We keep getting asked for a toggle latch for toolboxes, trunks, equipment cases and machine covers: one half on the box, the other on the lid, flip a lever down and the lid is pulled tight. I'd like one of our own, about 200,000 a year, mid-priced. It goes on two flat faces that lie in one plane, with M4 screws that the customer supplies. People drill by hand, so it must cope with holes half a millimetre out. Some boxes are rigid, others have a gasket.

Closed, it has to carry 350 N of pull without bending, and squeeze a rigid box with at least 100 N. It should catch a lid that stands 10 mm ajar. Closing against a 300 N pull mustn't take more than 70 N of thumb, but opening should take at least 15 N so a passing strap doesn't flip it. Vibration mustn't open it. When it's unhooked, the lever should still lie down and not rattle, whichever way up the box is. Keep it within 155 mm long, 45 mm wide and 18 mm high when closed, and under 80 g. It lives in rain and wet workshops, gets knocked about, and should still look bright after 10,000 openings.

We're an ordinary metal hardware maker: presses, machining, welding, wire work, die casting, assembly benches and finishing, with outside suppliers for moulding, plating, springs, fasteners and heat treatment.

The designer's answer:

**What the pull has to do**

The brief asks for 350 N closed. I rate the latch at 390 N, about a tenth more. But a toggle's worst moment isn't when it is closed. It is at dead centre, when the lever pivot, the link's pivot and the catch are in line and everything is stretched most. On a rigid box that peak sizes the parts.

Vibration must not open it, so the pull has to pass under the lever pivot when closed and press the lever onto a stop. Then more load only holds it harder, without relying on friction.

**How long a crank, how far over centre**

The crank is the distance from the lever pivot to the link's pivot. With 12 mm and a 138° swing, the catch end travels 18.1 mm. Of that, 4.6 mm goes on clearing the hook's lip, so 13.5 mm is left for a lid that stands ajar. An 8 mm crank would travel about 12 mm and leave under 8 mm, short of the 10 mm asked. A 16 mm crank on the same 70 mm lever would need 300 × 16 / 70 = 69 N at the thumb before any friction. With 12 mm it is 300 × 11.9 / 70 = 51 N at the worst angle. A 90 mm lever would ease this further, but takes the latch to 157 mm.

I put the line of pull 1.9 mm under the pivot. Dead centre is then at 12.5° of lever, and the parts stretch 0.2 mm more there than when closed. With 3 mm instead, the extra stretch would be 0.5 mm, which the hook can't stand.

**A link that gives**

That 0.2 mm has to come from somewhere. Two stamped strips of 6 × 1.2 mm, 47.5 mm long, have a stiffness of 193,000 × 14.4 / 47.5 = 58,500 N/mm, so nearly all the stretch would fall on the hook and the box. A wire loop whose ends turn inward into the lever bends at its corners. I estimate 1,550 N/mm for loop and hook together, still to be tested. Made 0.15 mm shorter than it sits, it clamps with 1,550 × 0.15 = 230 N and peaks near 560 N.

A threaded hook bolt would set the clamp more finely, but adds a nut and a swivel to every latch. I let the keeper shift on its screws instead. Its 5.5 mm holes give 0.75 mm each way on M4, and the base's 4.5 mm front hole another 0.25 mm. The user holds the lever 29° open, with its tip about 47 mm above the box, pulls the keeper taut and tightens it. The crossbar stands 0.15 mm further out there, so the lever's own geometry sets the stretch. One millimetre of error in tip height is worth about 70 N, so I expect 160 to 300 N of clamp and up to 630 N at dead centre. I size the parts for 630 N.

**The pieces in the load path**

Everything is stainless, so there is no coat to chip. The loop is 3.5 mm wire. Each side carries half the load, 6.2 mm out from the middle of the lever's wall: 315 × 6.2 / 4.21 + 315 / 9.6 = 500 MPa at the rear corner. Annealed 304 yields at about 230 MPa, so I order half-hard 304 with 600 MPa proof stress. 

The keeper's hook is 21.2 mm wide in 1.6 mm sheet. The wire pulls 2.9 mm above the middle of the sheet: 630 × 2.9 / 9.05 + 630 / 34 = 220 MPa against 230. That 4% rests on the estimated stiffness, so it isn't shown that the hook holds: the stiffness must be measured before release, and if it is higher, the hook needs thicker sheet. In 1.2 mm it would reach about 360 MPa. The keeper's holes lie 24 mm from the hook's centre, so that the open crossbar stops about 0.7 mm in plan from 7.6 mm button heads.

Lever and base are 1.2 mm sheet. In 1.6 mm these two would add about 14 g and break the 80 g limit. The lever is a channel, 24.2 mm wide, that straddles the base with 0.3 mm each side. The pivot stands 8.5 mm above the box; the lever's round ears reach 7.9 mm from it, so they clear the box as they swing. A 3.5 mm rivet runs right through. With 1.5 mm between the middles of wall and ear, it bends to 315 × 1.5 / 4.21 = 112 MPa.

Closed, the lever lands on an upturned end of the base, 47 mm behind the pivot. Open, the front edge of its back lands on a ledge of each base ear.

**Keeping the lever down when nothing pulls**

The lever weighs about 26 g, centred some 30 mm behind the pivot, so it hangs with 8 N mm if the box is upside down. A friction washer would hold it only until it wore. A torsion spring on the rivet gives 17 N mm closed and 78 N mm open, which is only 1.1 N at the tab. A tongue on the lever curls over the coil and takes its short leg in a slot; the long leg's toe is caught under a tab lanced from the base.

**Making 200,000 a year**

Laser cutting and brake bending suit a few thousand. Here base and keeper come from progressive dies, and the keeper's hook is then wrapped round a mandrel. The lever is blanked, formed in one stroke, then trimmed and pierced from the sides, so that its holes stay in line. One thickness throughout each piece, and inside radii of at least that thickness at the main bends, suit these tools. The loop is bent on a wire former, the rivet cold-headed, the spring coiled. All are tumbled except the spring; lever, loop and keeper are polished, the rest passivated. We buy strip and wire, and have the rivet and spring made outside to our drawings.

**Order of assembly**

The slack spring goes into the base with its toe under the tab, held by a short pin through ears and coil. The lever slides on from behind and above; its slot takes the short leg along and winds the spring by 40°. The rivet drives the pin out, and its hollow tail is rolled over to a set height, so that the lever's walls are not squeezed onto the base. The loop is made with a bow in its crossbar, which spreads the ends. The left end is hooked in and the bow struck straight, which swings the right end home. The ends reach 4.4 mm past the walls. The keeper is bagged alongside.

**Check against the brief**

The model still lacks four things named below: the base's sprung catch, the setting card, its gauge and the grease.

- Size: met, 137.2 × 40.2 × 15 mm of 155 × 45 × 18 mm.
- Mass: met, 69 g of 80 g.
- 350 N closed: met by calculation for the loop, hook and rivet. At 390 N the loop sees about 310 MPa of 600, the hook 140 of 230 and the rivet 70 of 230. How the base bends between its ears and its front screw, and whether the keeper slips on its screws, are to be tested.
- 100 N squeeze: to be tested; I estimate 160 to 300 N if the keeper is set as described.
- Gasket: not shown. That routine squeezes a soft gasket by only about 0.15 mm, so the card must have the lid held at its sealing height first.
- Lid 10 mm ajar: met, 13.5 mm.
- Closing at 70 N or less: met by calculation, 51 N at the tab's tip before friction, which adds about 4 N.
- Opening at 15 N or more: missed. On a rigid box the loop pulls about 370 N at 1.5 mm near 3°, which is 8 N at the tab; with friction I expect about 12 N. With a gasket that pulls 390 N it is 390 × 1.9 / 70 = 11 N before friction. More would need more tension than the hook bears, or a line of pull further under the pivot. So before release the base must get a sprung catch that snaps onto the lever only after dead centre, so that the 51 N of closing doesn't grow, and holds 15 N at the tab by itself, whatever the clamp. Its form has to be worked out and its hold tested over 10,000 openings; it may cost an extra piece and a few grams.
- Vibration: the pull holds the lever on its stop; to be tested.
- Lever down when unhooked: met, 17 N mm against about 9 with the loop hanging from the lever, but the spring is too weak to snap the lever into the new catch, so it must be pressed home by hand. Rattle is to be tested.
- Holes 0.5 mm out: met, between the two halves with 1 mm each way in all, and within the base too. Two 4.5 mm holes there would take only 0.5 mm of error in their spacing, and two screw holes that are each 0.5 mm out in opposite directions wouldn't fit. So the rear hole is 5.5 mm, like the keeper's: the two take 0.25 + 0.75 = 1 mm, and the front hole still places the base.
- Rain: 304 suits it. Brightness and 10,000 openings are to be tested. Stainless turns in stainless with no bush, and may gall, so a grease must be chosen before that test.
- Knocks: not shown; blows on the lever, closed and open, are to be tested.
- Mid-priced: not costed.

Other weak spots: on a rigid box, 0.15 mm less stretch leaves no clamp, and about 0.06 mm more than nominal brings the hook to yield, so a card in the keeper's bag gives the setting routine and the screw heads to use. Holding the tip 1.4 mm too high is enough for that yield, so the bag also needs a gauge for the 47 mm. The open stop's edges may start to dent at about 50 N on the tab; the load of a knock there must be worked out before release and the ledges sized for it. The keeper needs button heads; with its screws at the end of their float, the crossbar clears them by an estimated 0.4 mm, and 8 mm pan heads would touch.

design.py (build123d, millimetres) builds the pieces and their assembly, and ends with product, the parts list, where each made piece names the folder of its shop programs. Its other words: bodies: what moves as one, the first standing still; joins: how the copies of a body hold; joints: a tree, each at 0 in the pose drawn; stops: copies that meet at the end of a range; loops: pins that close a linkage; springs: their two ends; order: each copy with the way it comes from, and how far; show: about six seconds of the product at work; stands: false if it is held, hung or bolted down; mounted: what a wall, door or bench holds; set: formed after fitting; along: threaded on before the wire is fixed; yearly: how many are made in a year; spec: the ratings, loads, sizes and flows of such a product.

FILE: design.py
"""Spring-loaded toggle latch, closed: lever along -y, keeper at +y, both mounting faces on z = 0."""
from math import acos, asin, atan2, cos, degrees, hypot, radians, sqrt, tan

from build123d import *


SHEET = 1.2  # lever and base
BEND_R = SHEET  # inside
CORNER_R = 0.8  # inside corners of punched outlines
PIVOT_Z = 8.5  # above the mounting face
PLAY = 0.2  # on the diameter of each pivot
OPEN = 138  # swing of the lever

# Lever
LEVER_W = 24.2
BACK_Z, SKIRT_Z = 15, 2  # top of the back, lower edge of the walls
SHOULDER_Y, EAR_Y = -3.5, 7.5  # front of the back, front of the ears
NOTCH_R = 0.6  # where the ears meet the back
ARCH_R, ARCH = 175, 17
TAB_W, TAB_L, TAB_R = 25, 13.5, 7.5
TAB_BEND_R, TAB_RISE = 5, 25
FLARE_Y, FLARE_R, FLARE = -52, 8, 35  # the walls open out into the tab
RUN_OUT_Y, RUN_OUT_R, RUN_OUT = -46, 13, 45  # their lower edges sweep up to it
TONGUE_W, TONGUE_Y, TONGUE_R, TONGUE_CURL = 15, -1.3, 6.5, 75
CRANK_Y, CRANK_Z = -12, 7.5  # the loop's pivot; closed, its pull passes 1.9 under the rivet
SLOT_W, SLOT_Z = 1.5, 11  # in the tongue's end, for the spring's short leg

# Base
SIDE_PLAY = 0.3
BASE_W = LEVER_W - 2 * (SHEET + SIDE_PLAY)
BASE_EAR_R = 5
EAR_RAKE = 20  # the ears' rear edges
LEDGE_SPARE, LEDGE_R = 0.5, 0.6  # the open stop reaches so far past the lever's back
BASE_REAR, BASE_WALL_Z, BASE_WALL_R = -42, 5.1, 2  # low walls that clear the loop's ends
BASE_HOLES = [(-20, 4.5), (-36, 5.5)]  # y and diameter, for M4 pan head screws: the front hole places the base, the rear one takes up errors in drilling
STOP_W, STOP_Y = 13, -47  # upturned end that the closed lever lands on
LANCE_X, LANCE_Y, LANCE_W, LANCE_L, LANCE_RISE = 2.5, -13, 4, 7, 40  # tab raised from the floor, for the spring's toe

# Loop
WIRE = 3.5
LOOP_L, LOOP_R = 47.5, 5
LOOP_REAR_W, LOOP_FRONT_W = 36, 30.6  # between the corners of the centre line
LOOP_GAP = 13  # between its ends
STRETCH = 0.15  # it is made so much shorter than it sits: 230 N of clamp on a rigid box, 560 N at dead centre
SET_AT = 29  # with the lever held so far open, the keeper is pulled taut on the loop and screwed tight; that gives the stretch
LOOP_TEMPER = "cold-drawn half-hard wire, proof stress 600 MPa or more"

KEEPER_SHEET = 1.6  # heavier than the lever's sheet, so that it bears the rated load
KEEPER_W, NECK_W = 41.2, 21.2
HOOK_R, HOOK_LIP = 2.1, 2.5  # inside radius, and the lip that covers the crossbar
NECK_L, WING_L, TIP_R = 11, 23.5, 1.2
CROWN_R, CROWN = 32, 36  # the arched edge, and its slope at the tips
KEEPER_HOLE_Y, KEEPER_PITCH, KEEPER_HOLE_D = 24, 18.5, 5.5  # plain, for ISO 7380 M4 button heads: the keeper shifts 0.75 each way to set the clamp

# Rivet
RIVET_D = 3.5
RIVET_HOLE = RIVET_D + 0.1
HEAD_D, HEAD_H, HEAD_RIM = 5.8, 1.6, 0.4
HOLLOW_D, HOLLOW_DEPTH = 2.2, 1
CLINCH_D, CLINCH_H = 5, 1.2

# Spring
SPRING_WIRE, COIL_R = 0.9, 2.75
COILS, COIL_PITCH = 14, 0.95
FOOT_X, FOOT_SEAT = 8.2, 5  # the long leg runs straight back, and its toe lies so far up the base's tab
TOE_L, TOE_R = 8, 2
LEG_L = 4.8  # the short leg presses the tongue up
PRELOAD = 40  # degrees: 17 N mm closed, 78 N mm open

# Places that follow from the sizes
BEND_Z = SHEET + BEND_R
WALL_Z = BACK_Z - BEND_Z
APEX_Z = PIVOT_Z + BASE_EAR_R / tan(radians(EAR_RAKE / 2))
HOOK_Z = KEEPER_SHEET + HOOK_R
LOOP_SLOPE = degrees(asin((HOOK_Z - CRANK_Z) / LOOP_L))

# The latch stands under pull: each pin bears on the side of its hole, and the crossbar on the hook
RIVET_Y = -(RIVET_HOLE - RIVET_D) / 2
BASE_Y = RIVET_Y - PLAY / 2
LOOP_Y = CRANK_Y + PLAY / 2
BAR_Y = LOOP_Y + LOOP_L * cos(radians(LOOP_SLOPE))
HOOK_Y = BAR_Y + HOOK_R - WIRE / 2  # the keeper's holes then lie 80 from the base's front hole

# Closed, the lever's back lands on the base's stop; fully open, its front edge lands flat on a ledge of each base ear
STOP_Z = BACK_Z - ARCH_R + sqrt((ARCH_R - SHEET) ** 2 - (BASE_Y + STOP_Y - SHOULDER_Y) ** 2)
LEDGE = Vector(0, SHOULDER_Y - RIVET_Y, BACK_Z - PIVOT_Z + LEDGE_SPARE).rotate(Axis.X, -OPEN)
BASE_FRONT, LEDGE_Z = LEDGE.Y + PLAY / 2, PIVOT_Z + LEDGE.Z
LEDGE_ROOT_Z = LEDGE_Z + (BASE_FRONT - BASE_EAR_R) * tan(radians(OPEN - 90))

# The coil rests on the rivet and both legs are tangent to it; places from its axis, angles from +y toward +z
COIL = Vector(0, RIVET_Y, PIVOT_Z - COIL_R + (RIVET_D + SPRING_WIRE) / 2)
KNEE = Vector(FOOT_X, BASE_Y + LANCE_Y, SHEET / 2) + Vector(0, FOOT_SEAT, -(SHEET + SPRING_WIRE) / 2).rotate(Axis.X, LANCE_RISE) - COIL
TOE = KNEE - (TOE_L, 0, 0)
SLOT_EDGE = Vector(0, TONGUE_Y + sqrt((TONGUE_R - SHEET) ** 2 - (SLOT_Z - BACK_Z + TONGUE_R) ** 2), SLOT_Z) - COIL
START_ANGLE = degrees(atan2(KNEE.Z, KNEE.Y) - acos(COIL_R / hypot(KNEE.Y, KNEE.Z))) + 360
END_ANGLE = degrees(atan2(SLOT_EDGE.Z, SLOT_EDGE.Y) + acos((COIL_R + SPRING_WIRE / 2) / SLOT_EDGE.length))
TURNS = COILS + (START_ANGLE - END_ANGLE) / 360
LEG_X = FOOT_X - TURNS * COIL_PITCH
COIL_START = Vector(FOOT_X, COIL_R, 0).rotate(Axis.X, START_ANGLE)
COIL_END, LEG_TIP = (Vector(LEG_X, COIL_R, -along).rotate(Axis.X, END_ANGLE) for along in (0, LEG_L))

# Outlines as corners (u, v) or (u, v, radius): the base's wall in y and z, the keeper's right wing in x and y
BASE_WALL = [(BASE_FRONT, BEND_Z), (BASE_FRONT, LEDGE_Z, LEDGE_R), (BASE_EAR_R, LEDGE_ROOT_Z, LEDGE_R), (BASE_EAR_R, APEX_Z, BASE_EAR_R),
             (BASE_EAR_R - (APEX_Z - BASE_WALL_Z) * tan(radians(EAR_RAKE)), BASE_WALL_Z, BASE_WALL_R), (BASE_REAR, BASE_WALL_Z, BASE_WALL_R), (BASE_REAR, BEND_Z)]
KEEPER_WING = [(NECK_W / 2, NECK_L, CORNER_R), (KEEPER_W / 2, WING_L, TIP_R)]
KEEPER_CROWN = (0, WING_L + KEEPER_W / 2 * tan(radians(CROWN)), CROWN_R)


def mirrored(corners):
    return [(-x, *rest) for x, *rest in reversed(corners)]


def rounded(corners):
    with BuildSketch(mode=Mode.PRIVATE) as shape:
        Polygon(*[c[:2] for c in corners], align=None)
        for x, y, r in (c for c in corners if len(c) == 3):
            fillet(shape.vertices().sort_by_distance((x, y, 0))[0], r)
    return shape.sketch


def back_line(sink=0, beyond=0):
    """The lever's back from the side, sink under its outer face: arch, bend and finger tab."""
    with BuildLine(mode=Mode.PRIVATE) as back:
        arch = JernArc((SHOULDER_Y, BACK_Z - sink), (-1, 0), ARCH_R - sink, ARCH)
        bend = JernArc(arch @ 1, arch % 1, TAB_BEND_R + sink, -ARCH - TAB_RISE)
        PolarLine(bend @ 1, TAB_L + beyond, direction=bend % 1)
    return back.wire()


def tongue_line(sink=0):
    """The tongue that covers the spring, likewise."""
    with BuildLine(mode=Mode.PRIVATE) as tongue:
        root = Line((SHOULDER_Y, BACK_Z - sink), (TONGUE_Y, BACK_Z - sink))
        JernArc(root @ 1, root % 1, TONGUE_R - sink, -TONGUE_CURL)
    return tongue.wire()


def lever_form(sink, margin=3):
    """The solid under the lever's outer face (sink 0) or inner face (sink SHEET), with a margin to trim."""
    back, front, half = back_line(sink, margin), EAR_Y + margin, LEVER_W / 2 - sink
    with BuildPart(mode=Mode.PRIVATE) as form:
        with BuildSketch(Plane.YZ):
            with BuildLine():
                add(back)
                Polyline(back @ 1, ((back @ 1).X, -margin), (front, -margin), (front, BACK_Z - sink), back @ 0)
            make_face()
        extrude(amount=2 * LEVER_W, both=True)
        with BuildSketch(Plane.XY.offset(-margin)):
            with BuildLine():
                Polyline((0, front), (half, front), (half, FLARE_Y))
                flare = JernArc((half, FLARE_Y), (0, -1), FLARE_R + sink, FLARE)
                out = PolarLine(flare @ 1, 2 * TAB_L, direction=flare % 1)
                Line(out @ 1, (0, (out @ 1).Y))
                mirror(about=Plane.YZ)
            make_face()
        extrude(amount=2 * BACK_Z, mode=Mode.INTERSECT)
        top = form.faces().filter_by(lambda f: f.normal_at().Z > 0.5)
        fillet(top.edges().filter_by(lambda e: abs(e.center().X) > 1), BEND_Z - sink)
    return form.part


def make_lever():
    tip, ear_r = (back_line() @ 1).X, (WALL_Z - SKIRT_Z) / 2
    with BuildPart() as lever:
        add(lever_form(0))
        add(lever_form(SHEET), mode=Mode.SUBTRACT)
        with BuildSketch(Plane.YZ) as walls:  # walls and ears
            with BuildLine():
                ear = JernArc((EAR_Y - ear_r, WALL_Z), (1, 0), ear_r, -180)
                skirt = Line(ear @ 1, (RUN_OUT_Y, SKIRT_Z))
                sweep_up = JernArc(skirt @ 1, skirt % 1, RUN_OUT_R, -RUN_OUT)
                Polyline(sweep_up @ 1, (tip - 1, (sweep_up @ 1).Y), (tip - 1, BACK_Z + 1), (SHOULDER_Y, BACK_Z + 1), (SHOULDER_Y, WALL_Z), ear @ 0)
            make_face()
            fillet(walls.vertices().sort_by_distance((SHOULDER_Y, WALL_Z, 0))[0], NOTCH_R)
        extrude(amount=TAB_W, both=True, mode=Mode.INTERSECT)
        with BuildSketch():  # finger tab
            side = [(TAB_W / 2, tip, TAB_R), (TAB_W / 2, EAR_Y + 1)]
            add(rounded(side + mirrored(side)))
        extrude(amount=BACK_Z + 1, mode=Mode.INTERSECT)
        with BuildSketch(Plane.YZ):  # tongue
            with BuildLine():
                outer, inner = tongue_line(), tongue_line(SHEET)
                add([outer, inner])
                Line(outer @ 0, inner @ 0)
                Line(outer @ 1, inner @ 1)
            make_face()
        extrude(amount=TONGUE_W / 2, both=True)
        with BuildSketch(Plane.YZ):  # pivots
            with Locations((0, PIVOT_Z)):
                Circle(RIVET_HOLE / 2)
            with Locations((CRANK_Y, CRANK_Z)):
                Circle((WIRE + PLAY) / 2)
        extrude(amount=LEVER_W, both=True, mode=Mode.SUBTRACT)
        with BuildSketch(Plane.XZ), Locations((LEG_X, SLOT_Z)):  # slot for the spring
            Rectangle(SLOT_W, TONGUE_R, align=(Align.CENTER, Align.MAX))
        extrude(amount=-EAR_Y, mode=Mode.SUBTRACT)
    return lever.part


def make_base():
    with BuildPart() as base:
        with BuildSketch(Plane.XZ.offset(-BASE_FRONT)), Locations((0, APEX_Z)):  # channel
            RectangleRounded(BASE_W, 2 * APEX_Z, BEND_Z)
            RectangleRounded(BASE_W - 2 * SHEET, 2 * (APEX_Z - SHEET), BEND_R, mode=Mode.SUBTRACT)
        extrude(amount=BASE_FRONT - BASE_REAR)
        with BuildSketch(Plane.YZ):  # ears and low walls
            add(rounded([(BASE_FRONT, 0), *BASE_WALL, (BASE_REAR, 0)]))
        extrude(amount=BASE_W, both=True, mode=Mode.INTERSECT)
        with BuildSketch(Plane.YZ):  # stop
            add(rounded([(BASE_REAR, 0), (BASE_REAR, SHEET), (STOP_Y + SHEET, SHEET, BEND_R), (STOP_Y + SHEET, STOP_Z), (STOP_Y, STOP_Z), (STOP_Y, 0, BEND_Z)]))
        extrude(amount=STOP_W / 2, both=True)
        fillet(base.edges().filter_by(Axis.Z).sort_by_distance((0, BASE_REAR, 0))[:2], CORNER_R)
        with BuildSketch(Plane.YZ), Locations((0, PIVOT_Z)):
            Circle((RIVET_D + PLAY) / 2)
        extrude(amount=BASE_W, both=True, mode=Mode.SUBTRACT)
        with BuildSketch():
            for y, d in BASE_HOLES:
                with Locations((0, y)):
                    Circle(d / 2)
        extrude(amount=SHEET, mode=Mode.SUBTRACT)
        with BuildSketch(), Locations((LANCE_X, LANCE_Y + LANCE_L / 2)):  # tab for the spring, out of its window
            Rectangle(LANCE_W, LANCE_L)
        extrude(amount=SHEET, mode=Mode.SUBTRACT)
        with BuildSketch(Plane.YZ.offset(LANCE_X)):
            with BuildLine():
                root = Vector(LANCE_Y, SHEET / 2)
                FilletPolyline(root - (SHEET, 0), root, root + Vector(LANCE_L, 0).rotate(Axis.Z, LANCE_RISE), radius=SHEET)
            trace(line_width=SHEET)
        extrude(amount=LANCE_W / 2, both=True)
    return base.part


def make_keeper():
    side = [(NECK_W / 2, 0), *KEEPER_WING]
    with BuildPart() as keeper:
        with BuildSketch():
            add(rounded([*side, KEEPER_CROWN, *mirrored(side)]))
            with Locations((0, KEEPER_HOLE_Y)), GridLocations(KEEPER_PITCH, 0, 2, 1):
                Circle(KEEPER_HOLE_D / 2, mode=Mode.SUBTRACT)
        extrude(amount=KEEPER_SHEET)
        with BuildSketch(Plane.YZ):  # hook
            with Locations((0, HOOK_Z)):
                Circle(HOOK_R + KEEPER_SHEET)
                Circle(HOOK_R, mode=Mode.SUBTRACT)
            split(bisect_by=Plane.YZ, keep=Keep.BOTTOM)
            with Locations((0, HOOK_Z + HOOK_R)):
                Rectangle(HOOK_LIP, KEEPER_SHEET, align=Align.MIN)
        extrude(amount=NECK_W / 2, both=True)
    return keeper.part


def loop_side(length):
    """Corners of the right half of the loop's centre line, from its end to the crossbar."""
    return [(LOOP_GAP / 2, 0), (LOOP_REAR_W / 2, 0), (LOOP_FRONT_W / 2, length)]


def make_loop(corners=loop_side(LOOP_L) + mirrored(loop_side(LOOP_L)), radius=LOOP_R):
    with BuildPart() as loop:
        with BuildLine() as path:
            FilletPolyline(*corners, radius=radius)
        with BuildSketch(Plane(path.wire() @ 0, z_dir=path.wire() % 0)):
            Circle(WIRE / 2)
        sweep()
    return loop.part


def make_rivet():
    """Semi-tubular, along z from the face under its head, with the tail rolled over."""
    with BuildPart() as rivet:
        with BuildSketch(Plane.XZ):
            with BuildLine():
                head = TangentArc((0, -HEAD_H), (HEAD_D / 2, -HEAD_RIM), tangent=(1, 0))
                shank = Polyline(head @ 1, (HEAD_D / 2, 0), (RIVET_D / 2, 0), (RIVET_D / 2, LEVER_W), (CLINCH_D / 2, LEVER_W))
                roll = ThreePointArc(shank @ 1, ((CLINCH_D + HOLLOW_D) / 4, LEVER_W + CLINCH_H), (HOLLOW_D / 2, LEVER_W))
                Polyline(roll @ 1, (HOLLOW_D / 2, LEVER_W - HOLLOW_DEPTH), (0, LEVER_W - HOLLOW_DEPTH), head @ 0)
            make_face()
        revolve(axis=Axis.Z)
    return rivet.part


def make_spring():
    """Torsion spring about the x axis. It holds the lever down, and opening the lever winds it tighter."""
    start = Plane((FOOT_X, 0, 0), x_dir=COIL_START - (FOOT_X, 0, 0), z_dir=(-1, 0, 0))
    with BuildPart() as spring:
        with BuildLine():
            FilletPolyline(TOE, KNEE, COIL_START, radius=TOE_R)
            add(start * Helix(COIL_PITCH, TURNS * COIL_PITCH, COIL_R, mode=Mode.PRIVATE))
            Line(COIL_END, LEG_TIP)
        with BuildSketch(Plane(TOE, z_dir=KNEE - TOE)):
            Circle(SPRING_WIRE / 2)
        sweep(is_frenet=True)
    return spring.part


if __name__ == "__main__":
    assembly = Compound(children=[
        Location((0, BASE_Y, 0)) * make_base(),  # Base-1
        Location() * make_lever(),  # Lever-1
        Location((-LEVER_W / 2, RIVET_Y, PIVOT_Z), (0, 90, 0)) * make_rivet(),  # Rivet-1
        Location(COIL) * make_spring(),  # Spring-1
        Location((0, LOOP_Y, CRANK_Z), (LOOP_SLOPE, 0, 0)) * make_loop(),  # Loop-1
        Location((0, HOOK_Y, 0)) * make_keeper(),  # Keeper-1
    ])

RATING, THUMB = 390, 60  # newtons
PIVOT, CRANK, BAR = Vector(0, RIVET_Y, PIVOT_Z), Vector(0, LOOP_Y, CRANK_Z), Vector(0, BAR_Y, HOOK_Z)
PULL = (BAR - CRANK).normalized()
SEAT = BAR - PULL * WIRE / 2
POLISHED = {"material": "stainless steel 304", "finish": "polished stainless steel"}

product = {
    "name": "Spring-loaded toggle latch",
    "yearly": 200000,
    "pieces": {
        "Base": {"folder": "base", "material": "stainless steel 304", "finish": "stainless steel"},
        "Lever": {"folder": "lever", **POLISHED},
        "Keeper": {"folder": "keeper", **POLISHED},
        "Loop": {"folder": "loop", **POLISHED, "temper": LOOP_TEMPER, "set": True},
        "Rivet": {"folder": "rivet", "material": "stainless steel 304", "finish": "stainless steel", "set": True},
        "Spring": {"folder": "spring", "material": "stainless spring steel 301", "finish": "stainless steel"},
    },
    "bodies": {"frame": ["Base-1", "Keeper-1"], "lever": ["Lever-1", "Rivet-1"], "loop": ["Loop-1"]},
    "joins": [["Rivet-1", "Lever-1", "stake"]],  # rolled over to a set height, so that the lever's walls stay clear of the base
    "joints": [
        {"name": "lever", "type": "hinge", "on": "frame", "moves": "lever", "at": PIVOT, "axis": [-1, 0, 0], "range": [0, OPEN]},
        {"name": "loop", "type": "hinge", "on": "lever", "moves": "loop", "at": CRANK, "axis": [1, 0, 0]},
    ],
    # The crossbar slides along the keeper, which sets the loop's angle; in the hook, the loop stretches 0.2 more to pass dead centre
    "loops": [{"between": ["frame", "loop"], "type": "slot", "at": BAR, "axis": [1, 0, 0], "along": [0, 1, 0]}],
    "stops": [{"joint": "lever", "at": at, "between": ["Lever-1", "Base-1"]} for at in (0, OPEN)],
    "springs": [{"copy": "Spring-1", "from": ["frame", COIL + TOE], "to": ["lever", COIL + LEG_TIP]}],
    "order": [
        {"put": ["Base-1"]},
        {"put": ["Spring-1"], "path": [[0, 3, 0], [0, 0, 20]]},  # slack, on a short pin that the rivet pushes out
        {"put": ["Lever-1"], "from": [0, -3, 2], "travel": 30},  # the slot in its tongue takes the short leg along and winds the spring
        {"put": ["Rivet-1"], "from": [-1, 0, 0], "travel": 40},
        {"put": ["Loop-1"], "path": [[-6.5, 0, 0], [0, 0, 20]]},
        {"put": ["Keeper-1"], "path": [[0, -8, 0], [0, 0, -15]]},  # it is bagged apart, screwed to the lid and caught with the lever raised
    ],
    "show": [
        {"move": {"lever": OPEN}, "seconds": 2.5},
        {"move": {"lever": SET_AT}, "seconds": 2},  # the crossbar meets the hook
        {"move": {"lever": 12.5}, "seconds": 1},  # dead centre
        {"move": {"lever": 0}, "seconds": 0.3},
    ],
    "spec": {
        "size": [136, 40, None],
        "grams": 69,
        "loads": [
            {"on": "Loop-1", "newtons": RATING, "way": PULL, "at": SEAT},
            {"on": "Keeper-1", "newtons": RATING, "way": -PULL, "at": SEAT},
            {"joint": "lever", "newtons": THUMB},
        ],
    },
    "stands": False,
    "mounted": ["Base-1", "Keeper-1"],
}
